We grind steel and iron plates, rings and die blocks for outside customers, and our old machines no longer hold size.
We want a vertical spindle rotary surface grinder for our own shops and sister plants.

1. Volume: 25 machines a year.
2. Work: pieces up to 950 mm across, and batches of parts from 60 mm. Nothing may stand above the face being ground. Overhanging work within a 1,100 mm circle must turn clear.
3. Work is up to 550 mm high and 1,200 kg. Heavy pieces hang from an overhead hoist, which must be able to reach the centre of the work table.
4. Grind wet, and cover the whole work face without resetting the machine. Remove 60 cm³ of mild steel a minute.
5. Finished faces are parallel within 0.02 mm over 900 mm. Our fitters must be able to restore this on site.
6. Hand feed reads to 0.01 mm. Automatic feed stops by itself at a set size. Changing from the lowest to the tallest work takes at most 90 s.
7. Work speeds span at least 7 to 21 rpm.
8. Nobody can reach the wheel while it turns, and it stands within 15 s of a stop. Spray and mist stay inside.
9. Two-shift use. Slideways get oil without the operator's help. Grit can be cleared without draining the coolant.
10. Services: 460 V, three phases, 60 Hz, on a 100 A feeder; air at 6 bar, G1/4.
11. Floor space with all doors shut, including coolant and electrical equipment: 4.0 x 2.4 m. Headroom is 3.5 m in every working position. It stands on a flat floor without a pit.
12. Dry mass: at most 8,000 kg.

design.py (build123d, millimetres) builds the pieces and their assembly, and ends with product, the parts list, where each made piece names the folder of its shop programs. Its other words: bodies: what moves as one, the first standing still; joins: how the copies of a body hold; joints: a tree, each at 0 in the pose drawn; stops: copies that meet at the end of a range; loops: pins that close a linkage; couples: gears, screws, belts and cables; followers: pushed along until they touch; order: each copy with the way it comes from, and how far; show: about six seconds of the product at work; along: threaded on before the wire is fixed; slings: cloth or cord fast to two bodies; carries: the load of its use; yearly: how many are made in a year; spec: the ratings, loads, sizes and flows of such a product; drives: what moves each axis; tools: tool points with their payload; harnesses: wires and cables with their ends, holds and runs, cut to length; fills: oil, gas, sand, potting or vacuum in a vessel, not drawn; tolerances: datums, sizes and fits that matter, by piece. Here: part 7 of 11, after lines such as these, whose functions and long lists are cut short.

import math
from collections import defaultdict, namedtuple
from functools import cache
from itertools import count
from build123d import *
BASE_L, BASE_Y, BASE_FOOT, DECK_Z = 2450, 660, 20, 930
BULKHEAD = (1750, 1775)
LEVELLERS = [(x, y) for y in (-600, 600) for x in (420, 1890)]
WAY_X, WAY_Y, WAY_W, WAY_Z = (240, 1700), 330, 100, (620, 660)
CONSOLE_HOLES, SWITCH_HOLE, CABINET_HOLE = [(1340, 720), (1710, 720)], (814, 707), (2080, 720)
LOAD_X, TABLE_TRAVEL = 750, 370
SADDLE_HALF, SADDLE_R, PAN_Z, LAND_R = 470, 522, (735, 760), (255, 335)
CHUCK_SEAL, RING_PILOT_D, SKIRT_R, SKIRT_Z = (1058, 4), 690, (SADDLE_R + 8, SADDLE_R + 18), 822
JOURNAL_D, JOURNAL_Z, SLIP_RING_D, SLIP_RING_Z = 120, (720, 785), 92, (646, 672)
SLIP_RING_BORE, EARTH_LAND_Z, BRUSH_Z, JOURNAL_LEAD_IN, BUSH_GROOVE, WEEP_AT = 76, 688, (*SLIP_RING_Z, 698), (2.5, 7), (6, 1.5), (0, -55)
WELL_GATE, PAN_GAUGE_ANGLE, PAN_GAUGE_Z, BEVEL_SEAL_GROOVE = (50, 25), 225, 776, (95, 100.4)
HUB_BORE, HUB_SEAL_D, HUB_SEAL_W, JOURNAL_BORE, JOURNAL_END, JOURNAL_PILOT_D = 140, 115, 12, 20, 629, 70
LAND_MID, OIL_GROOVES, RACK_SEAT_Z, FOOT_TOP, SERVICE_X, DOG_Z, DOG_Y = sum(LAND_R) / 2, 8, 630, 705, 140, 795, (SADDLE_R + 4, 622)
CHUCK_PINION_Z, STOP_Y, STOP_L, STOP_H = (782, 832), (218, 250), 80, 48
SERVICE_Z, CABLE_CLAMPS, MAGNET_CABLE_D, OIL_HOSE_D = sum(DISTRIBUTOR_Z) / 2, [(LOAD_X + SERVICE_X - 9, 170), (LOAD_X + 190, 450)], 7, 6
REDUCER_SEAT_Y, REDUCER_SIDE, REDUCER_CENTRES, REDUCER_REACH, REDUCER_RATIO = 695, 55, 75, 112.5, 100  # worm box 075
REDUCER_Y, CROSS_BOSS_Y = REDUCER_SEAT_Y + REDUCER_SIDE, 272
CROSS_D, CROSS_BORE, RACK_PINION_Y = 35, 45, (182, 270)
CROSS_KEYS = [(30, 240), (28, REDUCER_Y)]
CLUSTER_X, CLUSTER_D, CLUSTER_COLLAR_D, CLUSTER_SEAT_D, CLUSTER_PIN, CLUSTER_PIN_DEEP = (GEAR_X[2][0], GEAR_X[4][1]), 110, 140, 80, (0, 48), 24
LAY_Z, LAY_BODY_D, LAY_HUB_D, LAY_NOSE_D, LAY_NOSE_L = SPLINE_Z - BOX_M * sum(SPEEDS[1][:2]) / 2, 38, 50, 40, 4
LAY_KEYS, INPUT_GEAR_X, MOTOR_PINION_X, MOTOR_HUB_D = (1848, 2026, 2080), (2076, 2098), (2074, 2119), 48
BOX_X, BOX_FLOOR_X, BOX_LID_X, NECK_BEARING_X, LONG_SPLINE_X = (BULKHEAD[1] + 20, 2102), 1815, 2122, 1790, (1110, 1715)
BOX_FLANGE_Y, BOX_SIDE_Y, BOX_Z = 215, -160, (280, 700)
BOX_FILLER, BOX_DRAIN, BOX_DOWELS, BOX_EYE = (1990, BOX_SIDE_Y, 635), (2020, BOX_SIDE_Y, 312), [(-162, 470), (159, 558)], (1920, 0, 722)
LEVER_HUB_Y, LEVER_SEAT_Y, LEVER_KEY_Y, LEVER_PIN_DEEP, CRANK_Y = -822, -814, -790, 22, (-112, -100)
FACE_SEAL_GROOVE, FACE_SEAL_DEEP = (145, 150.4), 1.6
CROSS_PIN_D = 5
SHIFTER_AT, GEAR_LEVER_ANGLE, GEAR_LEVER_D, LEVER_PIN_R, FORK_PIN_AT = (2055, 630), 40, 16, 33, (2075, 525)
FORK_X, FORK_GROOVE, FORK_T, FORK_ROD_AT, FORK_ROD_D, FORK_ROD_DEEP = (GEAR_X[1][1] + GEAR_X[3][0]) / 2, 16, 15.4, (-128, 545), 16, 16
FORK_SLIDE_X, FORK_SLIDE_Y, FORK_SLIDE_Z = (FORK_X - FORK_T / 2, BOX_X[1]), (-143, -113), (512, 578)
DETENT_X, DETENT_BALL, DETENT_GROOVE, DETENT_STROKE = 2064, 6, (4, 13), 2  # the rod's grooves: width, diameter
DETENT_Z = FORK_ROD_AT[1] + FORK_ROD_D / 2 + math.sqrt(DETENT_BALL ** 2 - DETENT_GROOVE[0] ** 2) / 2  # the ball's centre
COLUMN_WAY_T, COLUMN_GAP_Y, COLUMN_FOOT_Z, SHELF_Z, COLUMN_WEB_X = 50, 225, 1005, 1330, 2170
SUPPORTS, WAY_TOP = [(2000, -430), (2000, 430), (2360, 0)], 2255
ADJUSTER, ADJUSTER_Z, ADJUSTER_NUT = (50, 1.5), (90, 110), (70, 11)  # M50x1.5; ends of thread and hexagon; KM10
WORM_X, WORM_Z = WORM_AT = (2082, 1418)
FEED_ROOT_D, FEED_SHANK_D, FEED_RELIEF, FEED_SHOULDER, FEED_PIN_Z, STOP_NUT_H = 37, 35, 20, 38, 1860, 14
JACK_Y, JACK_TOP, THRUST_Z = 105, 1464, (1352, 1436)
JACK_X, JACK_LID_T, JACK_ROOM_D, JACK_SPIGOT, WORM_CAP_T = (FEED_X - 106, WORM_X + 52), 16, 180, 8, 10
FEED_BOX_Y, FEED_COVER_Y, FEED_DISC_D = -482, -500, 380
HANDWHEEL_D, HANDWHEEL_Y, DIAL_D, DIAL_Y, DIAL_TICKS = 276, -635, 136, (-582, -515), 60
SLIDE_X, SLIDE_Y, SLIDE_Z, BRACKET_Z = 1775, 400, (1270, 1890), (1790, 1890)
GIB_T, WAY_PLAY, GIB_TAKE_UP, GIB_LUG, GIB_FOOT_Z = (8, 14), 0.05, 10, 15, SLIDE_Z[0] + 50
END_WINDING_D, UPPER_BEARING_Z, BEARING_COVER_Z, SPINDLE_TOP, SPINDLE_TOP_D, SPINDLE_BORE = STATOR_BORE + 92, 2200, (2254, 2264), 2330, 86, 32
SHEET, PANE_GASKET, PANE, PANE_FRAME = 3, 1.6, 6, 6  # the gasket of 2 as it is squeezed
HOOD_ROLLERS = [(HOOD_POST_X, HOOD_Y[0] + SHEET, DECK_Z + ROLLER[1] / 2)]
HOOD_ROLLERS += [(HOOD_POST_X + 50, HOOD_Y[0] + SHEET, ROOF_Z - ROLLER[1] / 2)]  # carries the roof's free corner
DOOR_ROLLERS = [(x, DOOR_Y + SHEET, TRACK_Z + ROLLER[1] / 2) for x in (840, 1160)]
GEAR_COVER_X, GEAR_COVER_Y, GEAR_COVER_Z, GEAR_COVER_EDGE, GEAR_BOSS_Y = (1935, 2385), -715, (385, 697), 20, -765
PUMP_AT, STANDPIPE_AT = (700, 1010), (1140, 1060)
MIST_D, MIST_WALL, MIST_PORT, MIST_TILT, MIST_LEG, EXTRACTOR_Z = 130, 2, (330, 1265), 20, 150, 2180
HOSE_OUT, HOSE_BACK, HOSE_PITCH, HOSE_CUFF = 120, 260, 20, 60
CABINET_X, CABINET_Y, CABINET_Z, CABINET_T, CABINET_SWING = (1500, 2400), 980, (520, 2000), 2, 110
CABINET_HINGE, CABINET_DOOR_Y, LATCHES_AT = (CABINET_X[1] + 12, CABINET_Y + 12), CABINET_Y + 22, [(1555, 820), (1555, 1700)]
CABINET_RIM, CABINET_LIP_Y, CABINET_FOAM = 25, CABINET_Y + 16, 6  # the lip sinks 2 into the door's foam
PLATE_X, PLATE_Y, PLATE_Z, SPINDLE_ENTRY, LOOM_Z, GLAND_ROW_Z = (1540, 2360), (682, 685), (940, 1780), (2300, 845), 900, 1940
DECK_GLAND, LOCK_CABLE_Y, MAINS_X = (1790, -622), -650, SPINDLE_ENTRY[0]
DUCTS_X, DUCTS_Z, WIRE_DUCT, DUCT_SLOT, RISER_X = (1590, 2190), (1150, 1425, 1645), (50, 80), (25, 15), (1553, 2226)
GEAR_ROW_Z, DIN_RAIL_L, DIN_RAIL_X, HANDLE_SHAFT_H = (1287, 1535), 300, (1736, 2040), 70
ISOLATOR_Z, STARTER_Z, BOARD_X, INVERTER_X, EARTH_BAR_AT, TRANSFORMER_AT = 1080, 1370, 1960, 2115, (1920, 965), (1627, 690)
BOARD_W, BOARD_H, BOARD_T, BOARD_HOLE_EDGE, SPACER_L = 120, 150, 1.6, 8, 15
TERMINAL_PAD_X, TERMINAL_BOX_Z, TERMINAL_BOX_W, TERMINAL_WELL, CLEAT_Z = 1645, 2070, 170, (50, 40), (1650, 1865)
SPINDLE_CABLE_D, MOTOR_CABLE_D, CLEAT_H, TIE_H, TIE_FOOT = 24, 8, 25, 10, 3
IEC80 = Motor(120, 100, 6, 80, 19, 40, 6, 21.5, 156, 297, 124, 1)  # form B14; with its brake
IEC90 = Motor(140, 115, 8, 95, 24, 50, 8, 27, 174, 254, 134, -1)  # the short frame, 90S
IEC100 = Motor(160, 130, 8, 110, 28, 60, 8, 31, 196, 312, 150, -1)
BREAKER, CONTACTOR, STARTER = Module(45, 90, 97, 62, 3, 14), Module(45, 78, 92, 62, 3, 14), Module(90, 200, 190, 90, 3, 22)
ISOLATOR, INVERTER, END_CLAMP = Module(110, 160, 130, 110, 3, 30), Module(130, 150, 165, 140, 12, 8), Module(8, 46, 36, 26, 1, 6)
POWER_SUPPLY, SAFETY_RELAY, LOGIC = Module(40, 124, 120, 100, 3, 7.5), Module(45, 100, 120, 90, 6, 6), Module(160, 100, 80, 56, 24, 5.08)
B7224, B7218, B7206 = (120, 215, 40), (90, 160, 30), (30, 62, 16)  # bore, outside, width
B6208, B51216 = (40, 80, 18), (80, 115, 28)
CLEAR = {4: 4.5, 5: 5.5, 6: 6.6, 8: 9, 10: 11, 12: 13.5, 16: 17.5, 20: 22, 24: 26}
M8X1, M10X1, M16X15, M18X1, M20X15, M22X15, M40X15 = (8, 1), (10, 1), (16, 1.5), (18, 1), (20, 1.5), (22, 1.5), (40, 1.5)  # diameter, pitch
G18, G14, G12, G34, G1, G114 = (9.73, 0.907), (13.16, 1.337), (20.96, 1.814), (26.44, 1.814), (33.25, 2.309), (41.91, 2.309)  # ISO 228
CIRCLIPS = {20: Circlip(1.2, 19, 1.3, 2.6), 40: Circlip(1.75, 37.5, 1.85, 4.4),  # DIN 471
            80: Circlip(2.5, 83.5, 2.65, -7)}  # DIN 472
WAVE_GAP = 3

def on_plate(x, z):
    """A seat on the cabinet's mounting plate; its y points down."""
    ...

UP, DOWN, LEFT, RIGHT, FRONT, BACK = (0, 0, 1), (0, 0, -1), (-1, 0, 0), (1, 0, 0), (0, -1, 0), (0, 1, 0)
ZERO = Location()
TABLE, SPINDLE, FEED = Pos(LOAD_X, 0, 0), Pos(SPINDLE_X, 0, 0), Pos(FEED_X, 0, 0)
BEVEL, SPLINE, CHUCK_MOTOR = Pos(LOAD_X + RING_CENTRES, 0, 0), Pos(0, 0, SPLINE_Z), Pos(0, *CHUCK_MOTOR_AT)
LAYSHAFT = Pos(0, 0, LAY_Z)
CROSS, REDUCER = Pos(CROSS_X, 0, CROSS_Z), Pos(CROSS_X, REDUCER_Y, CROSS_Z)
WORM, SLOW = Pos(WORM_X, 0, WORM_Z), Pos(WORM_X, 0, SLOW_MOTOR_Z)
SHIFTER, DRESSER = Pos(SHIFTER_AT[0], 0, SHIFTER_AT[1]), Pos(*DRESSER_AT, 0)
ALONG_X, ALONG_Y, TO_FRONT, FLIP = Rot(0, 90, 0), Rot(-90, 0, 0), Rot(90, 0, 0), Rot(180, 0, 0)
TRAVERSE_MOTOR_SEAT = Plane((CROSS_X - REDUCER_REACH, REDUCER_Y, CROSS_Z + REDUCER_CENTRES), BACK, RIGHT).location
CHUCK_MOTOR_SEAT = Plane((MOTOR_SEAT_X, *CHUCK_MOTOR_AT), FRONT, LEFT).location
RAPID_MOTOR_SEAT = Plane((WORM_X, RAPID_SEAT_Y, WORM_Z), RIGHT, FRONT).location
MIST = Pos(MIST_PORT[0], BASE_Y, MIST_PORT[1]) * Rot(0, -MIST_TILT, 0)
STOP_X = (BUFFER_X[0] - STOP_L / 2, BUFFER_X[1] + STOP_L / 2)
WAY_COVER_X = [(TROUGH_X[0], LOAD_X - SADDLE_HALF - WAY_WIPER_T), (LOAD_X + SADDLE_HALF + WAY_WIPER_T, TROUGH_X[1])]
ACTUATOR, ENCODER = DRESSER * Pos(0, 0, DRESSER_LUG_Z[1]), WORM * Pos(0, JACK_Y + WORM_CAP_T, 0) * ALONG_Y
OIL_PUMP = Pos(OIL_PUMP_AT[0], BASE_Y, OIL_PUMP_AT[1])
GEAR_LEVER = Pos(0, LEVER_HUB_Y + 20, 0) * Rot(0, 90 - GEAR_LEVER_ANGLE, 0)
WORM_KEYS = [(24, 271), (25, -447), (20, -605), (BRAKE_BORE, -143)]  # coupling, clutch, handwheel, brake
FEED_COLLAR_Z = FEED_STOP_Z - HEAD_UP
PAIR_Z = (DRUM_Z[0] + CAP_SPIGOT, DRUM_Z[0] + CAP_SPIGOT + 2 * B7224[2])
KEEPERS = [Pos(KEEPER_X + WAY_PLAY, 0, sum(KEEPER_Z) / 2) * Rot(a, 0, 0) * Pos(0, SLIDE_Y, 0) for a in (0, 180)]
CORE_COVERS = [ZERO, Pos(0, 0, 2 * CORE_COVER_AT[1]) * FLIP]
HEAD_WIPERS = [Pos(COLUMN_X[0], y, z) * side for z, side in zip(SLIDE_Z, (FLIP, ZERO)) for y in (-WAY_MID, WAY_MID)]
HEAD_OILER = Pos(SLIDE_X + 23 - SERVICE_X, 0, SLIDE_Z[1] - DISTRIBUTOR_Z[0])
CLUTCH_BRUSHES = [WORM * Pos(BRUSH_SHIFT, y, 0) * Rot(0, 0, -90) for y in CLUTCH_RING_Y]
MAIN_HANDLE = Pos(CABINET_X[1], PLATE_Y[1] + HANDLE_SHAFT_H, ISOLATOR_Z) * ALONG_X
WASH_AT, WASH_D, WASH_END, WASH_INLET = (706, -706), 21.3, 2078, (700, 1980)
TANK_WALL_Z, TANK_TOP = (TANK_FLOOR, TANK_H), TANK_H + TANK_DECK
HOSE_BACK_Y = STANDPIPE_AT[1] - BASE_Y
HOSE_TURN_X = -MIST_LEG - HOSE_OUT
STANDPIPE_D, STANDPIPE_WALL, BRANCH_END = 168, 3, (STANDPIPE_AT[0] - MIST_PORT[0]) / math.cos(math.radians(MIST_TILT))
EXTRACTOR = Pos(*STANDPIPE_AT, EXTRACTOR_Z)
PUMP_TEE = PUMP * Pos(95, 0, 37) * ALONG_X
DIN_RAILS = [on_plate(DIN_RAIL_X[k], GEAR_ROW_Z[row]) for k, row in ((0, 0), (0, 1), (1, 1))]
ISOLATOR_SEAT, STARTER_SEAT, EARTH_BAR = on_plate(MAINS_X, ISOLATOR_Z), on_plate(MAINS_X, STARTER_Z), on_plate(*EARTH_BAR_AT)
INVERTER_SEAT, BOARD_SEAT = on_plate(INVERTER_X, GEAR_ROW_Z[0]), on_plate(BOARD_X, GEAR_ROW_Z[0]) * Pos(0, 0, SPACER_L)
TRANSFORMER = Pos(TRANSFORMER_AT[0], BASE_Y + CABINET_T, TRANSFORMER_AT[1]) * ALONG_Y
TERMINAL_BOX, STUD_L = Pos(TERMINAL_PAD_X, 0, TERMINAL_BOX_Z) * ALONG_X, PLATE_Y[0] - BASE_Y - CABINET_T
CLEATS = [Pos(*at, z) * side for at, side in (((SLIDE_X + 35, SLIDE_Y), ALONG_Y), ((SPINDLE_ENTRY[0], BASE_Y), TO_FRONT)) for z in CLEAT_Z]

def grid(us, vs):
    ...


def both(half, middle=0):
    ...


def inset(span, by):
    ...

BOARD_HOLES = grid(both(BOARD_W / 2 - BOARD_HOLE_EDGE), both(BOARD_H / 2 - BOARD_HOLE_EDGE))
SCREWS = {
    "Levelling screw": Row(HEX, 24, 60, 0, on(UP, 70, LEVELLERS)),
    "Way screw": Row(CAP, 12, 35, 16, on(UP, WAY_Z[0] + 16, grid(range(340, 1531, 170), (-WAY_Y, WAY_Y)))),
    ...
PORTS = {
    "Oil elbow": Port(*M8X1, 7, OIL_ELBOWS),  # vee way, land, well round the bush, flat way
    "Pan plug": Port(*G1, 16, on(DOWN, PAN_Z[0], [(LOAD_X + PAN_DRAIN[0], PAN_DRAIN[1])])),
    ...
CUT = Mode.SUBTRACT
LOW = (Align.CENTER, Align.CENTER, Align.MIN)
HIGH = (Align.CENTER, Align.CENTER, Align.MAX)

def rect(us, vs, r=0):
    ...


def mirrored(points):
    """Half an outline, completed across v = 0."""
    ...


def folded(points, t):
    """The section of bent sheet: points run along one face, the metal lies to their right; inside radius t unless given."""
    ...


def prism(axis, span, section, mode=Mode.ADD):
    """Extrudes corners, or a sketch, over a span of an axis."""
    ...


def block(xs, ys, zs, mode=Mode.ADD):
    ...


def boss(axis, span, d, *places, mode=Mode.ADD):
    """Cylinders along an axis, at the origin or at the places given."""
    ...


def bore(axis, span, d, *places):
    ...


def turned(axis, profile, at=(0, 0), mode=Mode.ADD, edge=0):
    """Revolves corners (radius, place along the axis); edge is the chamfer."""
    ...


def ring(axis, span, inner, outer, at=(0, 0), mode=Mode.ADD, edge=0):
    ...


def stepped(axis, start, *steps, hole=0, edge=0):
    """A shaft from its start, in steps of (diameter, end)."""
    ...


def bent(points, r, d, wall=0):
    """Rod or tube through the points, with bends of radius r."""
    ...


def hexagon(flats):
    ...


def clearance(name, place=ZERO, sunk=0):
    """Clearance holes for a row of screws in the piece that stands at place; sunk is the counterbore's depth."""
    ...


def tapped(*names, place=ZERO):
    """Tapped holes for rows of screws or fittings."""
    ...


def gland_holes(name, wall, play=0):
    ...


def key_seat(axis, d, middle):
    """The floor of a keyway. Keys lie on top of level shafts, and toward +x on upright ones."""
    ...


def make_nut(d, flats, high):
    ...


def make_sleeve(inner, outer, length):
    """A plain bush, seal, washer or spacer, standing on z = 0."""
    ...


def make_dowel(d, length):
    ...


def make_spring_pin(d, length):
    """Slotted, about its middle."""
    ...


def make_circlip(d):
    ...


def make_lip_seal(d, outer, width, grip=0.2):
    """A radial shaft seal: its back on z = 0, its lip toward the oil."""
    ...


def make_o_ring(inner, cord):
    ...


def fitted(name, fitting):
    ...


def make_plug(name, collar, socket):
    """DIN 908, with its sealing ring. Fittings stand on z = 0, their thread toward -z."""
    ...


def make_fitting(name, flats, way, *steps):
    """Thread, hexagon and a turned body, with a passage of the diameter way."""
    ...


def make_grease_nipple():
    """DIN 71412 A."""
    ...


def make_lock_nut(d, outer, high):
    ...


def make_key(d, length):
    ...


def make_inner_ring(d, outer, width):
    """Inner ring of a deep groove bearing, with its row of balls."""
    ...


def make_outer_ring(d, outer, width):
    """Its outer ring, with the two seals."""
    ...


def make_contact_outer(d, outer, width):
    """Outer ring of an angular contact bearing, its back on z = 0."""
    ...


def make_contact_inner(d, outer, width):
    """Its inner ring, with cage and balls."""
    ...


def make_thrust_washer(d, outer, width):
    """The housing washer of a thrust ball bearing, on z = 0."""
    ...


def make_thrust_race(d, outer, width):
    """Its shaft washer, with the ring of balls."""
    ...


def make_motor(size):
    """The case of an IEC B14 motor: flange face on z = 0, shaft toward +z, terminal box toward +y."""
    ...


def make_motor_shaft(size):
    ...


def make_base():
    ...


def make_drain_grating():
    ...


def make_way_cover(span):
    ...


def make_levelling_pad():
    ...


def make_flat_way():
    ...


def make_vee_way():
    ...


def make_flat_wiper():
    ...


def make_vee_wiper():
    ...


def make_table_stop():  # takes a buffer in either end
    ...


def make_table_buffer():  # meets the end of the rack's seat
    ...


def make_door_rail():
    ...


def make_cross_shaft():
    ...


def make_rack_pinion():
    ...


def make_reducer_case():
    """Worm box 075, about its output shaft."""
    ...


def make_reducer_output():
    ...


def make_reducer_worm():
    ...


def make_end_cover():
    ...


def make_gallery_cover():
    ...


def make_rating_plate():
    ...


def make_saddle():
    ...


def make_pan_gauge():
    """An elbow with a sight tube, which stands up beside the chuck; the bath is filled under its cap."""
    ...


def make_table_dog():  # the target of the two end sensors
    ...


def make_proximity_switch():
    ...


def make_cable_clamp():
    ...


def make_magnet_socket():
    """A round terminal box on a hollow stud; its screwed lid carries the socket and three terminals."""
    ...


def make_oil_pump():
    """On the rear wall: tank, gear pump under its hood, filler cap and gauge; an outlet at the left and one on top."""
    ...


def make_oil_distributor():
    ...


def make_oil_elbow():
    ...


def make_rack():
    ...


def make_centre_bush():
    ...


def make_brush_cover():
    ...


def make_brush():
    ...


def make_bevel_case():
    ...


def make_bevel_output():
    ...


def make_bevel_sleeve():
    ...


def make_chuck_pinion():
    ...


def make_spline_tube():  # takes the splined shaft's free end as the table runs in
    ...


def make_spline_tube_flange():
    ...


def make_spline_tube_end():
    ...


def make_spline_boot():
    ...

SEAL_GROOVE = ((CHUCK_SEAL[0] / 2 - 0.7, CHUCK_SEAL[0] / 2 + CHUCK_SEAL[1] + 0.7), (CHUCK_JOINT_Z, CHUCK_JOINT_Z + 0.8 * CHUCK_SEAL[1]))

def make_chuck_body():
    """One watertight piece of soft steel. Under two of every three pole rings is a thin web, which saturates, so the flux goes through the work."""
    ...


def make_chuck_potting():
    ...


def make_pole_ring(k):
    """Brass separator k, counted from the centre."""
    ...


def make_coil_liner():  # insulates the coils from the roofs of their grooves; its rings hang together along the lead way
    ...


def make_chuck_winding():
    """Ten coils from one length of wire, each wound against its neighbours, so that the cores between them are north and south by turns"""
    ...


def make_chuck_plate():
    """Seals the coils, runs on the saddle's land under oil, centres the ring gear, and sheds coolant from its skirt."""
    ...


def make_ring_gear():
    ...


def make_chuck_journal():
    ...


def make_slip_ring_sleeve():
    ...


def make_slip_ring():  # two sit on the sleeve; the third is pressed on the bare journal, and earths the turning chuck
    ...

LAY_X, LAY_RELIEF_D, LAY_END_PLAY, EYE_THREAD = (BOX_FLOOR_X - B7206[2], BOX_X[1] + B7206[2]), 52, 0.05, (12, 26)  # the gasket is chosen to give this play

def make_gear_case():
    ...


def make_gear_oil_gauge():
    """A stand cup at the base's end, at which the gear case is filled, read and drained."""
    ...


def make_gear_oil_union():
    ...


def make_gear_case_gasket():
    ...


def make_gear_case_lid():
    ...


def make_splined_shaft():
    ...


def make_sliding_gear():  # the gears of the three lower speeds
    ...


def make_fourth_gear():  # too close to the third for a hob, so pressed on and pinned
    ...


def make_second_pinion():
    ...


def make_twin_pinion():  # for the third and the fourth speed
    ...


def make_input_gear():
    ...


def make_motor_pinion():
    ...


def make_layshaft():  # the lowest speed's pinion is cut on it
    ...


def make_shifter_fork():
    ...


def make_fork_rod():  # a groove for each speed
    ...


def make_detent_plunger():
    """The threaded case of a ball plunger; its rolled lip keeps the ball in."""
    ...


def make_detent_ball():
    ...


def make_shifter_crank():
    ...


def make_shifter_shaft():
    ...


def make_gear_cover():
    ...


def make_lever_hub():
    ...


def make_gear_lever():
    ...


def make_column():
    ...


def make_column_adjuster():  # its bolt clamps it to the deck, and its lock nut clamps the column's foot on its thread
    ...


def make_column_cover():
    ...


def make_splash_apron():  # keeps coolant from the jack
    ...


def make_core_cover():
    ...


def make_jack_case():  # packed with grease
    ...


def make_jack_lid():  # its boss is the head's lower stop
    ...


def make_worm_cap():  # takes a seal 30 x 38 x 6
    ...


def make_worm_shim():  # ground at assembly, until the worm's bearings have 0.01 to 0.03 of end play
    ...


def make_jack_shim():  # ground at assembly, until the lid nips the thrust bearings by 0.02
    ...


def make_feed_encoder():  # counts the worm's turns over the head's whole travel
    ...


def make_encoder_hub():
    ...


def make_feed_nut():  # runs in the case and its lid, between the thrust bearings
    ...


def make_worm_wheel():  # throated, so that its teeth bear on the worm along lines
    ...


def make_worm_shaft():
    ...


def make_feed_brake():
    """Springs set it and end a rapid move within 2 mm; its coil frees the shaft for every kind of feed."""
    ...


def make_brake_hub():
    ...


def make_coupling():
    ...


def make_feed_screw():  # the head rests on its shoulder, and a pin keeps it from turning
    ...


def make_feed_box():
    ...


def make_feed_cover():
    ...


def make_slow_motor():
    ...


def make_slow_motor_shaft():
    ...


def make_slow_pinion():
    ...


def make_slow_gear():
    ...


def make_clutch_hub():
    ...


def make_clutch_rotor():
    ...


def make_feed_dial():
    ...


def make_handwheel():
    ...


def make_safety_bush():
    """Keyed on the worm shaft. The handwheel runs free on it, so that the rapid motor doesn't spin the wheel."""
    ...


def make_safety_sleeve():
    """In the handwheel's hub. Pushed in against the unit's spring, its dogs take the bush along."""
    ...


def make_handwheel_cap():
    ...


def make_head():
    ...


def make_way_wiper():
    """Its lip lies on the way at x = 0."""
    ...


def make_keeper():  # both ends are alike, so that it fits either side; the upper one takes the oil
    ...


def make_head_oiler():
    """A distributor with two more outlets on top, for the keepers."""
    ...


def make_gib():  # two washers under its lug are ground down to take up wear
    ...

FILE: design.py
WASH_BRANCH = PUMP_TEE * Pos(-46, 0, 38) * ALONG_X


def make_pump_tee():
    with BuildPart() as tee:
        stepped("Z", -14, (G114[0], 0), (52, 76), edge=1)
        boss("X", (-30, 0), 30, (0, 38))
        boss("X", (-46, 0), WASH_D, (0, 38))  # G1/2
        bore("X", (-46, 0), 14, (0, 38))
        bore("Z", (-14, 58), 30)
        bore("Z", (58, 76), G1[0])
    return tee.part


def make_mist_elbow():  # one of its two mitred legs
    with BuildPart() as leg:
        ring("Z", (0, MIST_LEG + MIST_D), MIST_D - 2 * MIST_WALL, MIST_D)
        split(bisect_by=Plane((0, 0, MIST_LEG), z_dir=(1, 0, -1)))
    return leg.part


def make_mist_hose():
    r = (HOSE_BACK_Y - MIST_LEG) / 2
    points = [(HOSE_CUFF - MIST_LEG, MIST_LEG, 0), (HOSE_TURN_X - r, MIST_LEG, 0), (HOSE_TURN_X - r, HOSE_BACK_Y, 0), (HOSE_TURN_X + HOSE_BACK, HOSE_BACK_Y, 0)]
    ribs = [Pos(HOSE_TURN_X + x, y, 0) for y, long in ((MIST_LEG, HOSE_OUT), (HOSE_BACK_Y, HOSE_BACK - HOSE_CUFF)) for x in range(10, long, HOSE_PITCH)]
    ribs += [Pos(HOSE_TURN_X, MIST_LEG + r, 0) * Rot(0, 0, a) * Pos(0, r, 0) for a in range(6, 180, 12)]
    with BuildPart() as hose:
        bent(points, r, MIST_D + 8, 4)
        add([at * ALONG_X * Pos(0, 0, -3.5) * make_sleeve(MIST_D + 3, MIST_D + 20, 7) for at in ribs])
    return hose.part


def make_hose_clip():
    inner = MIST_D + 8
    with BuildPart() as clip:
        ring("X", both(6), inner, inner + 1.6)
        block(both(7), both(10), (inner / 2 + 0.4, inner / 2 + 11))
        prism("Y", (10, 17), [(x, inner / 2 + 6 + z) for x, z in hexagon(7)])
    return clip.part


def make_mist_branch():
    with BuildPart() as branch:
        ring("X", (HOSE_TURN_X + HOSE_BACK - HOSE_CUFF, BRANCH_END), MIST_D - 2 * MIST_WALL, MIST_D, (HOSE_BACK_Y, 0))
        with Locations(MIST.inverse() * EXTRACTOR):
            Cylinder(STANDPIPE_D / 2, EXTRACTOR_Z, align=HIGH, mode=CUT)
    return branch.part


def make_standpipe():
    with BuildPart() as pipe:
        ring("Z", (TANK_TOP + 8, EXTRACTOR_Z - 178), STANDPIPE_D - 2 * STANDPIPE_WALL, STANDPIPE_D, STANDPIPE_AT)
        with Locations(MIST * Pos(0, HOSE_BACK_Y, 0) * ALONG_X):
            Cylinder(MIST_D / 2 - 5, BRANCH_END, align=LOW, mode=CUT)
    return pipe.part


def make_standpipe_flange():
    with BuildPart() as flange:
        ring("Z", (0, 8), 140, 216)
        clearance("Standpipe screw", Pos(*STANDPIPE_AT, TANK_TOP))
    return flange.part


def make_extractor():
    with BuildPart() as unit:
        turned("X", [(0, -645), (90, -645), (90, -652), (103, -652, 4), (103, -590), (100, -590), (100, -440), (103, -440), (103, -70), (140, -70, 10), (140, 70, 10), (0, 70)])
        prism("Z", (45, 155), rect((-545, -182), both(75), 6))  # starter box
        stepped("Z", -170, (216, -156), (130, -100))
        tapped("Standpipe screw", place=EXTRACTOR)
    return unit.part


# ======== Cabinet ========
def make_cabinet():
    (left, right), lips, front = CABINET_X, inset(CABINET_X, CABINET_RIM), CABINET_Y
    section = [(lips[1], CABINET_LIP_Y), (lips[1], front), (right, front), (right, BASE_Y), (left, BASE_Y), (left, front), (lips[0], front), (lips[0], CABINET_LIP_Y)]
    with BuildPart() as body:
        prism("Z", inset(CABINET_Z, CABINET_T), folded(section, CABINET_T))
        bore("Y", (BASE_Y, BASE_Y + CABINET_T), 100, CABINET_HOLE)
        for name in ("Cable gland", "Dresser gland", "Large gland"):
            gland_holes(name, CABINET_T, 0.5)
        bore("X", (right - CABINET_T, right), M22X15[0] + 0.5, (MAIN_HANDLE.position.Y, ISOLATOR_Z))
        clearance("Transformer screw")
        clearance("Cabinet screw")
        clearance("Frame earth screw")
        clearance("Cabinet cleat screw")
    return body.part


def make_cabinet_end():
    with BuildPart() as end:
        prism("Z", (0, CABINET_T), rect(CABINET_X, (BASE_Y, CABINET_Y), 2 * CABINET_T))
        block(inset(CABINET_X, CABINET_RIM), (CABINET_Y, CABINET_LIP_Y), (0, CABINET_T))
        bore("Z", (0, CABINET_T), M40X15[0] + 0.5, SPINDLE_ENTRY)
    return end.part


def make_cabinet_door():
    (left, right), y = CABINET_X, CABINET_Y
    with BuildPart() as door:
        prism("Z", inset(CABINET_Z, -7), folded([(left + 4, y), (left + 4, CABINET_DOOR_Y), (right, CABINET_DOOR_Y), (right, y + 2)], CABINET_T))
        bore("Y", (y, CABINET_DOOR_Y), M22X15[0] + 0.5, *LATCHES_AT)
    return door.part


def make_cabinet_seal():
    xs, zs, door = inset(CABINET_X, CABINET_RIM - 7), inset(CABINET_Z, -7), CABINET_DOOR_Y - CABINET_T
    with BuildPart() as seal:
        prism("Y", (door - CABINET_FOAM, door), rect(xs, zs, 6))
        prism("Y", (door - CABINET_FOAM, door), rect(inset(xs, 16), inset(zs, 16), 6), CUT)
    return seal.part


def make_latch_housing():
    """Its flange lies inside the door, at z = 0."""
    with BuildPart() as housing:
        stepped("Z", -18, (28, -4), (34, 0), (M22X15[0], 16), hole=10.1, edge=0.6)
        bore("Z", (2, 16), 16)
    return housing.part


def make_latch_cam():
    back = CABINET_Y - CABINET_DOOR_Y
    with BuildPart() as cam:
        prism("Z", (back - 4, back), rect((-45, 10), both(10), 6))
        for side in (-1, 1):  # ramps, which draw the door onto its seal
            prism("X", (-45, -10), [(side * 3, back), (side * 10, back), (side * 10, back - 2.8)], CUT)
        stepped("Z", back, (16, -18.1), (10, 2.1), (15.8, 5))
        prism("Z", (5, 15), rect(both(4), both(4)))  # for the key
    return cam.part


def make_hinge_pin():
    with BuildPart() as half:
        stepped("Z", -40, (16, 0), (8, 30))
        prism("Z", (-40, -2), [(-12, -45), (-6, -45), (4, -4), (-6, -4), (-11, -13), (-12, -13)])
        with Locations(Rot(0, 0, 180 - CABINET_SWING)):  # stop
            block((0, 11.5), (-8, -3), (-20, -1))
            block((8.3, 11.5), (-8, -3), (-1, 20))
    return half.part


def make_hinge_eye():
    with BuildPart() as half:
        boss("Z", (0, 40), 16)
        block((-12, 0), both(3), (0, 40))
        bore("Z", (0, 32), 8.1)
    return half.part


def make_mounting_plate():
    with BuildPart() as plate:
        prism("Y", PLATE_Y, rect(PLATE_X, PLATE_Z, 8))
        clearance("Plate screw")
        tapped("Strip screw", "DIN rail screw", "Wire duct screw", "Isolator screw", "Starter screw", "Inverter screw", "Earth bar screw", "Board spacer", "Tie screw")
    return plate.part


TOP_HAT = [(y, z) for z, y in mirrored([(0, 13.5), (6.5, 13.5), (6.5, 17.5), (7.5, 17.5), (7.5, 12.5), (1, 12.5)])]  # rail 35 x 7.5, EN 60715


@cache
def make_terminals(size):
    """Screw terminals between two end clamps, on a rail of their own."""
    half, side = size.ways * size.pitch / 2, size.wide / 2
    middles = [(k + 0.5) * size.pitch - half for k in range(size.ways)]
    with BuildPart() as strip:
        prism("X", both(half + 21), TOP_HAT)
        prism("X", both(half), [(y, z) for z, y in mirrored([(7.5, side), (0.75 * size.high, side), (size.high, 0.6 * side)])])
        block(both(half + 7), both(20), (7.5, 35))
        bore("Z", (size.high - 6, size.high), 0.6 * size.pitch, *grid(middles, both(0.4 * side)))
        for x in both(round(half) + 14):
            bore("Z", (0, 1), CLEAR[5], (x, 0))
    return strip.part


@cache
def make_din_rail():
    with BuildPart() as rail:
        prism("X", both(DIN_RAIL_L / 2), TOP_HAT)
        clearance("DIN rail screw", DIN_RAILS[0])
    return rail.part


@cache
def make_wire_duct():
    """Fingers with turned-in tips keep the wires in."""
    (wide, high), (pitch, slot), length = WIRE_DUCT, DUCT_SLOT, DUCTS_X[1] - DUCTS_X[0]
    wall = [(0, wide / 2), (high, wide / 2), (high, 7), (high - 1.5, 7), (high - 1.5, wide / 2 - 1.5), (2, wide / 2 - 1.5)]
    with BuildPart() as duct:
        prism("X", both(length / 2), [(y, z) for z, y in mirrored(wall)])
        with Locations((0, 0, 8)), GridLocations(pitch, 1, length // pitch, 1):
            Box(slot, wide, high, align=LOW, mode=CUT)
        clearance("Wire duct screw", on_plate(sum(DUCTS_X) / 2, DUCTS_Z[0]))
    return duct.part


RAIL_HOOK = [(0, 2), (18, 2), (17, 5.5), (17, 6.4), (17.6, 6.4), (17.6, 20), (16.6, 20), (16.6, 7.5), (0, 7.5)]  # for EN 60715 TH35


def housing(size, screws=None, seat=None):
    """The case of a piece of switchgear with its terminal screws: on a base plate if it is screwed on, else with a foot for the rail."""
    wide, high = both(size.wide / 2), both(size.high / 2)
    block(wide, high, (2, size.shoulder))
    prism("X", wide, rect(inset(high, 0.18 * size.high), (size.shoulder - 4, size.deep), 3))
    with Locations((0, 0, size.shoulder)), GridLocations(size.pitch, 0.84 * size.high, size.ways, 2):
        Cylinder(0.3 * size.pitch, 10, mode=CUT)
    if screws:
        prism("Z", (0, 4), rect(wide, inset(high, -16), 4))
        clearance(screws, seat)
    else:
        for side in (-1, 1):  # two sprung hooks snap over the rail
            prism("X", wide, [(side * y, z) for y, z in RAIL_HOOK], CUT)
            block(wide, both(0.75, side * 19.85), (2, 20), CUT)


@cache
def make_end_clamp():
    with BuildPart() as clamp:
        housing(END_CLAMP)
    return clamp.part


@cache
def make_breaker_set():
    """Six breakers on a comb busbar, which runs along their lower terminals and has a feed block at its right end."""
    edge, half = BREAKER.high / 2, 3 * BREAKER.wide
    with BuildPart() as breakers:
        with BuildPart(mode=Mode.PRIVATE) as breaker:
            housing(BREAKER._replace(wide=BREAKER.wide - 0.4))
            boss("Z", (BREAKER.deep, BREAKER.deep + 3), 30)
            prism("Z", (BREAKER.deep, BREAKER.deep + 14), rect(both(4), both(15), 2))  # knob
        with GridLocations(BREAKER.wide, 0, 6, 1):
            add(breaker.part)
        block(both(half), (edge, edge + 14), (34, 56))
        prism("Y", (edge, edge + 34), rect((half - BREAKER.wide, half), (34, 84), 3))
    return breakers.part


@cache
def make_contactor():
    with BuildPart() as contactor:
        housing(CONTACTOR)
        block(both(14), both(6), (CONTACTOR.deep - 3, CONTACTOR.deep), CUT)
        block(both(5), both(4), (CONTACTOR.deep - 3, CONTACTOR.deep + 1))  # armature's flag
    return contactor.part


def make_spindle_starter():
    with BuildPart() as starter:
        housing(STARTER, "Starter screw", STARTER_SEAT)
        block(both(STARTER.wide / 2), (-22, -19), (STARTER.shoulder, STARTER.deep), CUT)  # the overload relay stands above contactor and brake
        boss("Z", (STARTER.deep, STARTER.deep + 4), 14, *grid(both(18), [-42]))
    return starter.part


def make_isolator():
    with BuildPart() as isolator:
        housing(ISOLATOR, "Isolator screw", ISOLATOR_SEAT)
        with Locations((0, 0, ISOLATOR.deep)), GridLocations(ISOLATOR.pitch, 1, 3, 1):
            Box(26, 84, 12, align=LOW)  # fuse carriers
        block((ISOLATOR.wide / 2 - 14, ISOLATOR.wide / 2), both(4.1), both(4.1, HANDLE_SHAFT_H), CUT)
    return isolator.part


def make_main_handle():
    """On the cabinet's side, with its square shaft toward the isolator."""
    with BuildPart() as handle:
        prism("Z", (0, 6), rect(both(33), both(33), 6))
        stepped("Z", -16, (M22X15[0], 6), (54, 22))
        prism("Z", (22, 44), rect((-45, 27), both(7), 5))
        bore("Y", both(7), 8, (-34, 33))  # for a padlock
        block(both(4), both(4), (MAINS_X + ISOLATOR.wide / 2 - 12 - CABINET_X[1], -16))
    return handle.part


def make_inverter():
    with BuildPart() as inverter:
        housing(INVERTER, "Inverter screw", INVERTER_SEAT)
        with Locations((0, 0, 6)), GridLocations(12, 1, 8, 1):
            Box(8, INVERTER.high, 34, align=LOW, mode=CUT)  # between the fins
        prism("Z", (INVERTER.deep, INVERTER.deep + 4), rect(both(35), both(38), 4))  # keypad
    return inverter.part


def make_power_supply():
    with BuildPart() as supply:
        housing(POWER_SUPPLY)
    return supply.part


def make_safety_relay():
    with BuildPart() as relay:
        housing(SAFETY_RELAY)
    return relay.part


def make_logic_controller():
    with BuildPart() as logic:
        housing(LOGIC)
        block((-70, -10), both(18), (LOGIC.deep - 1, LOGIC.deep), CUT)  # display
    return logic.part


def make_transformer():
    """Foot, core, winding, and fused terminals on its upper side."""
    with BuildPart() as transformer:
        prism("Z", (0, SHEET), rect(both(96), both(107), 6))
        block(both(96), both(80), (SHEET, 8))
        prism("Z", (8, 150), rect(both(62), both(48), 16))
        block(both(96), both(80), (36, 122))
        block(both(55), (-108, -80), (84, 122))
        clearance("Transformer screw", TRANSFORMER)
    return transformer.part


def make_earth_bar():
    with BuildPart() as bar:
        block(both(70), both(6), (0, 12))
        block(both(52), both(6), (12, 24))
        bore("Z", (20, 24), 6, *grid(range(-42, 43, 12), [0]))
        clearance("Earth bar screw", EARTH_BAR)
    return bar.part


def make_board_spacer():
    with BuildPart() as spacer:
        prism("Z", (0, SPACER_L), hexagon(8))
        stepped("Z", -PORTS["Board spacer"].length, (5, 0), edge=0.5)
        bore("Z", (SPACER_L - 11, SPACER_L), 5)
    return spacer.part


def make_chuck_board():
    """Rectifies for the magnet, watches its current, and reverses it in shrinking pulses to release the work."""
    with BuildPart() as board:
        prism("Z", (0, BOARD_T), rect(both(BOARD_W / 2), both(BOARD_H / 2)))
        bore("Z", (0, BOARD_T), 5.3, *BOARD_HOLES)
    return board.part


def make_terminal_box():
    half, (well, deep) = TERMINAL_BOX_W / 2, TERMINAL_WELL
    with BuildPart() as box:
        prism("Z", (0, 8), rect(both(half), both(half), 8))
        prism("Z", (8, 98), rect(both(half - 20), both(half), 10))
        prism("Z", (98, 108), rect(both(half - 19), both(half + 1), 11))  # lid
        bore("Z", (0, deep), well)
        clearance("Terminal box screw", TERMINAL_BOX)
        tapped("Box gland", place=TERMINAL_BOX)
    return box.part


def make_cleat():
    with BuildPart() as cleat:
        prism("Y", both(15), [(-31, 0), (31, 0), (31, CLEAT_H + 19, 6), (-31, CLEAT_H + 19, 6)])
        bore("Y", both(15), SPINDLE_CABLE_D, (0, CLEAT_H))
        clearance("Cleat screw", CLEATS[0], sunk=CLEAT_H)
    return cleat.part


@cache
def make_tie_mount():
    """The cable lies along x."""
    with BuildPart() as mount:
        prism("Z", (0, TIE_H), rect(both(8), both(12), 2))
        bore("Z", (0, TIE_FOOT), CLEAR[6])
        bore("Z", (TIE_FOOT, TIE_H), 11)
        block(both(3), both(12), (TIE_H - 3.5, TIE_H - 1.5), CUT)
    return mount.part


if __name__ == "__main__":
    spindle_bearings = [SPINDLE * Pos(0, 0, sum(PAIR_Z) / 2) * side for side in (FLIP, ZERO)]  # back to back
    top_bearing = SPINDLE * Pos(0, 0, UPPER_BEARING_Z)
    worm_bearings = [WORM * Pos(0, -JACK_Y, 0) * ALONG_Y, WORM * Pos(0, JACK_Y, 0) * TO_FRONT]
    thrust_bearings = [FEED * Pos(0, 0, THRUST_Z[0]), FEED * Pos(0, 0, THRUST_Z[1] + B51216[2]) * FLIP]
    neck_bearing, lid_bearing = [SPLINE * Pos(x, 0, 0) * ALONG_X for x in (NECK_BEARING_X, BOX_X[1])]
    lay_bearings = [Plane((x, 0, LAY_Z), UP, way).location for x, way in zip(LAY_X, (RIGHT, LEFT))]
    roller_seats = [Pos(at) * ALONG_Y for at in HOOD_ROLLERS + DOOR_ROLLERS]
    wiper_seats = (WAY_COVER_X[0][1], LOAD_X + SADDLE_HALF)
    hinges = [Pos(*CABINET_HINGE, z) for z in inset(CABINET_Z, 200)]
    assembly = Compound(children=[
        ZERO * make_base(),  # Base-1
        *[Pos(*at, 0) * make_levelling_pad() for at in LEVELLERS],  # Levelling pad
        ZERO * make_flat_way(),  # Flat way-1
        ZERO * make_vee_way(),  # Vee way-1
        *[Pos(x, 0, 0) * make_table_stop() for x in STOP_X],  # Table stop
        *fitted("Table buffer", make_table_buffer()),  # Table buffer
        ZERO * make_drain_grating(),  # Drain grating-1
        *[Pos(0, y, 0) * make_way_cover(WAY_COVER_X[0]) for y in both(WAY_Y)],  # Left way cover
        *[Pos(0, y, 0) * make_way_cover(WAY_COVER_X[1]) for y in both(WAY_Y)],  # Right way cover
        *[Pos(x, 0, 0) * make_flat_wiper() for x in wiper_seats],  # Flat wiper
        *[Pos(x, 0, 0) * make_vee_wiper() for x in wiper_seats],  # Vee wiper
        *fitted("Table sensor", make_proximity_switch()),  # Proximity switch
        *fitted("Head sensor", make_proximity_switch()),  # Proximity switch
        *fitted("Table sensor", make_nut(M18X1[0], 24, 4)),  # Sensor nut
        *fitted("Head sensor", make_nut(M18X1[0], 24, 4)),  # Sensor nut
        *fitted("Magnet socket", make_magnet_socket()),  # Magnet socket
        OIL_PUMP * make_oil_pump(),  # Oil pump-1
        ZERO * make_door_rail(),  # Door rail-1
        ZERO * make_end_cover(),  # End cover-1
        ZERO * make_gallery_cover(),  # Gallery cover-1
        ZERO * make_rating_plate(),  # Rating plate-1
        CROSS * make_cross_shaft(),  # Cross shaft-1
        CROSS * make_rack_pinion(),  # Rack pinion-1
        *[CROSS * Pos(0, y, 0) * ALONG_Y * make_sleeve(CROSS_D, CROSS_BORE, 40) for y in (CROSS_BOSS_Y + 10, REDUCER_SEAT_Y - 50)],  # Cross shaft bush
        CROSS * Pos(0, CROSS_BOSS_Y + 7, 0) * TO_FRONT * make_lip_seal(CROSS_D, CROSS_BORE, 7),  # Cross shaft seal-1
        *[seat * Pos(0, 0, -5) * make_sleeve(13, 35, 5) for seat in SCREWS["Cross shaft screw"].seats],  # Thick washer
        *[CROSS * key_seat("Y", d, y) * make_key(30, 40) for d, y in CROSS_KEYS],  # Key 8x40
        REDUCER * make_reducer_case(),  # Reducer case-1
        REDUCER * make_reducer_output(),  # Reducer output-1
        REDUCER * make_reducer_worm(),  # Reducer worm-1
        TRAVERSE_MOTOR_SEAT * make_motor(IEC80),  # Traverse motor-1
        TRAVERSE_MOTOR_SEAT * make_motor_shaft(IEC80),  # Traverse motor shaft-1
        TABLE * make_saddle(),  # Saddle-1
        TABLE * make_rack(),  # Rack-1
        TABLE * make_centre_bush(),  # Centre bush-1
        TABLE * Pos(0, 0, JOURNAL_Z[0]) * make_lip_seal(HUB_SEAL_D, HUB_BORE, HUB_SEAL_W),  # Shaft seal 115-1
        TABLE * Pos(0, 0, DOG_Z) * make_table_dog(),  # Table dog-1
        TABLE * make_oil_distributor(),  # Oil distributor-1
        *fitted("Oil elbow", make_oil_elbow()),  # Oil elbow
        *fitted("Pan plug", make_plug("Pan plug", 39, 17)),  # Drain plug
        *[Pos(*at, 0) * make_cable_clamp() for at in CABLE_CLAMPS],  # Cable clamp
        TABLE * make_brush_cover(),  # Brush cover-1
        TABLE * Pos(0, 0, JOURNAL_Z[0] - FACE_SEAL_DEEP / 2) * make_o_ring(FACE_SEAL_GROOVE[0], 2),  # Face seal-1
        *[TABLE * Pos(0, 0, z) * make_brush() for z in BRUSH_Z],  # Brush
        *fitted("Pan oil gauge", make_pan_gauge()),  # Pan oil gauge
        BEVEL * Pos(0, 0, PAN_Z[0] - FACE_SEAL_DEEP / 2) * make_o_ring(BEVEL_SEAL_GROOVE[0], 2),  # Bevel box seal-1
        BEVEL * make_bevel_case(),  # Bevel case-1
        BEVEL * make_bevel_output(),  # Bevel output-1
        BEVEL * make_chuck_pinion(),  # Chuck pinion-1
        BEVEL * SPLINE * make_bevel_sleeve(),  # Bevel sleeve-1
        BEVEL * Pos(0, 0, CHUCK_PINION_Z[1] - 7) * make_circlip(40),  # Circlip 40-1
        SPLINE * make_spline_tube(),  # Spline tube-1
        SPLINE * make_spline_tube_flange(),  # Spline tube flange-1
        SPLINE * make_spline_tube_end(),  # Spline tube end-1
        SPLINE * make_spline_boot(),  # Spline boot-1
        TABLE * make_chuck_body(),  # Chuck body-1
        TABLE * make_chuck_potting(),  # Chuck potting-1
        TABLE * Pos(0, 0, sum(SEAL_GROOVE[1]) / 2) * make_o_ring(*CHUCK_SEAL),  # Chuck seal-1
        TABLE * make_chuck_plate(),  # Chuck plate-1
        TABLE * make_ring_gear(),  # Ring gear-1
        TABLE * make_chuck_journal(),  # Chuck journal-1
        TABLE * make_slip_ring_sleeve(),  # Slip ring sleeve-1
        *[TABLE * Pos(0, 0, z) * make_slip_ring() for z in BRUSH_Z],  # Slip ring
        TABLE * make_chuck_winding(),  # Chuck winding-1
        TABLE * make_coil_liner(),  # Coil liner-1
        TABLE * make_pole_ring(1),  # Pole ring 1-1
        TABLE * make_pole_ring(2),  # Pole ring 2-1
        TABLE * make_pole_ring(3),  # Pole ring 3-1
        TABLE * make_pole_ring(4),  # Pole ring 4-1
        TABLE * make_pole_ring(5),  # Pole ring 5-1
        TABLE * make_pole_ring(6),  # Pole ring 6-1
        TABLE * make_pole_ring(7),  # Pole ring 7-1
        TABLE * make_pole_ring(8),  # Pole ring 8-1
        TABLE * make_pole_ring(9),  # Pole ring 9-1
        TABLE * make_pole_ring(10),  # Pole ring 10-1
        TABLE * make_pole_ring(11),  # Pole ring 11-1
        TABLE * make_pole_ring(12),  # Pole ring 12-1
        TABLE * make_pole_ring(13),  # Pole ring 13-1
        TABLE * make_pole_ring(14),  # Pole ring 14-1
        TABLE * make_pole_ring(15),  # Pole ring 15-1
        TABLE * make_pole_ring(16),  # Pole ring 16-1
        TABLE * make_pole_ring(17),  # Pole ring 17-1
        TABLE * make_pole_ring(18),  # Pole ring 18-1
        TABLE * make_pole_ring(19),  # Pole ring 19-1
        TABLE * make_pole_ring(20),  # Pole ring 20-1
        TABLE * make_pole_ring(21),  # Pole ring 21-1
        TABLE * make_pole_ring(22),  # Pole ring 22-1
        TABLE * make_pole_ring(23),  # Pole ring 23-1
        TABLE * make_pole_ring(24),  # Pole ring 24-1
        TABLE * make_pole_ring(25),  # Pole ring 25-1
        TABLE * make_pole_ring(26),  # Pole ring 26-1
        TABLE * make_pole_ring(27),  # Pole ring 27-1
        TABLE * make_pole_ring(28),  # Pole ring 28-1
        TABLE * make_pole_ring(29),  # Pole ring 29-1
        ZERO * make_gear_case(),  # Gear case-1
        ZERO * make_gear_case_lid(),  # Gear case lid-1
        ZERO * make_gear_cover(),  # Gear cover-1
        SPLINE * make_splined_shaft(),  # Splined shaft-1
        SPLINE * make_sliding_gear(),  # Sliding gear-1
        SPLINE * make_fourth_gear(),  # Fourth gear-1
        SPLINE * Pos(CLUSTER_X[1] - 20, *CLUSTER_PIN) * ALONG_X * make_spring_pin(CROSS_PIN_D, 40),  # Spring pin 5x40-1
        LAYSHAFT * make_layshaft(),  # Layshaft-1
        LAYSHAFT * make_second_pinion(),  # Second pinion-1
        LAYSHAFT * make_twin_pinion(),  # Twin pinion-1
        LAYSHAFT * make_input_gear(),  # Input gear-1
        *[LAYSHAFT * key_seat("X", B7206[0], x) * make_key(30, 40) for x in LAY_KEYS],  # Key 8x40
        *[at * make_contact_outer(*B7206) for at in lay_bearings],  # Worm bearing outer

        *[at * make_contact_inner(*B7206) for at in lay_bearings],  # Worm bearing inner
        *[at * make_outer_ring(*B6208) for at in (neck_bearing, lid_bearing)],  # Gearbox bearing outer
        *[at * make_inner_ring(*B6208) for at in (neck_bearing, lid_bearing)],  # Gearbox bearing inner
        neck_bearing * Pos(0, 0, -CIRCLIPS[40].thick) * make_circlip(40),  # Circlip 40-2
        neck_bearing * Pos(0, 0, B6208[2]) * make_circlip(80),  # Neck circlip-1
        SPLINE * Pos(BULKHEAD[0] + 2, 0, 0) * ALONG_X * make_lip_seal(40, 62, 8),  # Shaft seal-1
        ZERO * make_gear_case_gasket(),  # Gear case gasket-1
        *[Pos(BOX_X[1] - 15, *at) * ALONG_X * make_dowel(8, 30) for at in BOX_DOWELS],  # Dowel pin 8x30
        *fitted("Gear oil filler", make_fitting("Gear oil filler", 24, 3, (18, 12), (26, 22))),  # Gear oil filler
        *fitted("Gear oil union", make_gear_oil_union()),  # Gear oil union
        *fitted("Gear oil gauge", make_gear_oil_gauge()),  # Gear oil gauge
        CHUCK_MOTOR_SEAT * Pos(0, 0, FACE_SEAL_DEEP / 2) * make_o_ring(FACE_SEAL_GROOVE[0], 2),  # Face seal-2
        CHUCK_MOTOR * make_motor_pinion(),  # Motor pinion-1
        CHUCK_MOTOR_SEAT * make_motor(IEC100),  # Chuck motor-1
        CHUCK_MOTOR_SEAT * make_motor_shaft(IEC100),  # Chuck motor shaft-1
        ZERO * make_shifter_fork(),  # Shifter fork-1
        Pos(0, *FORK_ROD_AT) * make_fork_rod(),  # Fork rod-1
        *fitted("Detent plunger", make_detent_plunger()),  # Detent plunger
        Pos(DETENT_X, FORK_ROD_AT[0], DETENT_Z) * make_detent_ball(),  # Detent ball-1
        Pos(FORK_PIN_AT[0], FORK_SLIDE_Y[1] - 18, FORK_PIN_AT[1]) * ALONG_Y * make_dowel(8, 30),  # Dowel pin 8x30-3
        SHIFTER * Pos(0, sum(CRANK_Y) / 2, 0) * ALONG_X * make_spring_pin(CROSS_PIN_D, 40),  # Spring pin 5x40-2
        SHIFTER * Pos(0, BOX_SIDE_Y, 0) * ALONG_Y * make_lip_seal(20, 35, 7),  # Shaft seal 20-1
        SHIFTER * Pos(0, GEAR_COVER_Y + 5, 0) * ALONG_Y * make_circlip(20),  # Circlip 20-1
        SHIFTER * key_seat("Y", 20, LEVER_KEY_Y) * make_key(20, 32),  # Key 6x32-1
        SHIFTER * Pos(0, LEVER_SEAT_Y, 0) * TO_FRONT * make_sleeve(8.4, 24, 2),  # Lever washer-1
        SHIFTER * make_shifter_crank(),  # Shifter crank-1
        SHIFTER * make_shifter_shaft(),  # Shifter shaft-1
        SHIFTER * make_lever_hub(),  # Lever hub-1
        SHIFTER * GEAR_LEVER * make_gear_lever(),  # Gear lever-1
        SHIFTER * Pos(0, GEAR_BOSS_Y, 0) * TO_FRONT * make_sleeve(21, 36, WAVE_GAP),  # Friction washer 20-1
        SHIFTER * Pos(LEVER_PIN_R, GEAR_BOSS_Y + LEVER_PIN_DEEP, 0) * TO_FRONT * make_dowel(8, 30),  # Dowel pin 8x30-4
        ZERO * make_column(),  # Column-1
        ZERO * make_column_cover(),  # Column cover-1
        ZERO * make_splash_apron(),  # Splash apron-1
        *[side * make_core_cover() for side in CORE_COVERS],  # Core cover
        ZERO * make_jack_case(),  # Jack case-1
        ZERO * make_jack_lid(),  # Jack lid-1
        *[Pos(*at, DECK_Z) * make_column_adjuster() for at in SUPPORTS],  # Column adjuster
        *[Pos(*at, COLUMN_FOOT_Z) * make_lock_nut(ADJUSTER[0], *ADJUSTER_NUT) for at in SUPPORTS],  # Adjuster nut
        *[at * make_thrust_washer(*B51216) for at in thrust_bearings],  # Thrust bearing washer
        *[at * make_thrust_race(*B51216) for at in thrust_bearings],  # Thrust bearing race
        FEED * make_feed_nut(),  # Feed nut-1
        FEED * make_worm_wheel(),  # Worm wheel-1
        FEED * make_feed_screw(),  # Feed screw-1
        FEED * key_seat("Z", 80, WORM_Z) * make_key(80, 32),  # Worm wheel key-1
        *[FEED * Pos(0, 0, z) * make_lock_nut(FEED_SHANK_D, 58, STOP_NUT_H) for z in (FEED_COLLAR_Z - STOP_NUT_H, BRACKET_Z[1])],  # Feed stop nut
        FEED * Pos(0, 0, FEED_PIN_Z) * ALONG_Y * make_spring_pin(8, 70),  # Spring pin 8x70-1
        *fitted("Grease nipple", make_grease_nipple()),  # Grease nipple
        WORM * make_worm_shaft(),  # Worm shaft-1
        WORM * make_coupling(),  # Coupling-1
        WORM * make_feed_brake(),  # Feed brake-1
        WORM * make_brake_hub(),  # Feed brake hub-1
        WORM * make_clutch_rotor(),  # Clutch rotor-1
        WORM * make_clutch_hub(),  # Clutch hub-1
        WORM * make_slow_gear(),  # Slow gear-1
        WORM * make_feed_dial(),  # Feed dial-1
        WORM * make_handwheel(),  # Handwheel-1
        WORM * make_safety_bush(),  # Safety bush-1
        WORM * make_safety_sleeve(),  # Safety sleeve-1
        WORM * make_handwheel_cap(),  # Handwheel cap-1
        *[WORM * key_seat("Y", d, y) * make_key(30, 40) for d, y in WORM_KEYS if d > 20],  # Key 8x40
        WORM * key_seat("Y", *WORM_KEYS[2]) * make_key(20, 32),  # Key 6x32-2
        *[at * make_contact_outer(*B7206) for at in worm_bearings],  # Worm bearing outer
        *[at * make_contact_inner(*B7206) for at in worm_bearings],  # Worm bearing inner
        *[at * FLIP * make_worm_cap() for at in worm_bearings],  # Worm cap
        ZERO * make_worm_shim(),  # Worm shim-1
        ZERO * make_jack_shim(),  # Jack shim-1
        ENCODER * make_feed_encoder(),  # Feed encoder-1
        ENCODER * make_encoder_hub(),  # Encoder hub-1
        *[at * Pos(0, 0, -WORM_CAP_T) * make_lip_seal(B7206[0], 38, 6) for at in worm_bearings],  # Shaft seal 30
        *[at * make_brush() for at in CLUTCH_BRUSHES],  # Brush
        WORM * Pos(0, DIAL_Y[0], 0) * ALONG_Y * make_sleeve(21, 36, WAVE_GAP),  # Friction washer 20-2
        RAPID_MOTOR_SEAT * make_motor(IEC90),  # Rapid motor-1
        RAPID_MOTOR_SEAT * make_motor_shaft(IEC90),  # Rapid motor shaft-1
        SLOW * make_slow_motor(),  # Slow motor-1
        SLOW * make_slow_motor_shaft(),  # Slow motor shaft-1
        SLOW * make_slow_pinion(),  # Slow pinion-1
        ZERO * make_feed_box(),  # Feed box-1
        *fitted("Trap plug", make_plug("Trap plug", 39, 17)),  # Drain plug
        ZERO * make_feed_cover(),  # Feed cover-1
        WORM * Pos(0, FEED_BOX_Y, 0) * TO_FRONT * make_sleeve(25, 32, 30),  # Feed cover bush-1
        ZERO * make_head(),  # Head-1
        ZERO * make_gib(),  # Gib-1
        *[at * make_keeper() for at in KEEPERS],  # Keeper
        *[SCREWS["Gib screw"].seats[0] * Pos(0, 0, -GIB_LUG - z) * make_sleeve(13, 35, 5) for z in (GIB_TAKE_UP, GIB_TAKE_UP / 2)],  # Thick washer
        *[at * make_way_wiper() for at in HEAD_WIPERS],  # Head wiper
        HEAD_OILER * make_head_oiler(),  # Head oiler-1
        *fitted("Head elbow", make_oil_elbow()),  # Oil elbow
        *fitted("Keeper elbow", make_oil_elbow()),  # Oil elbow
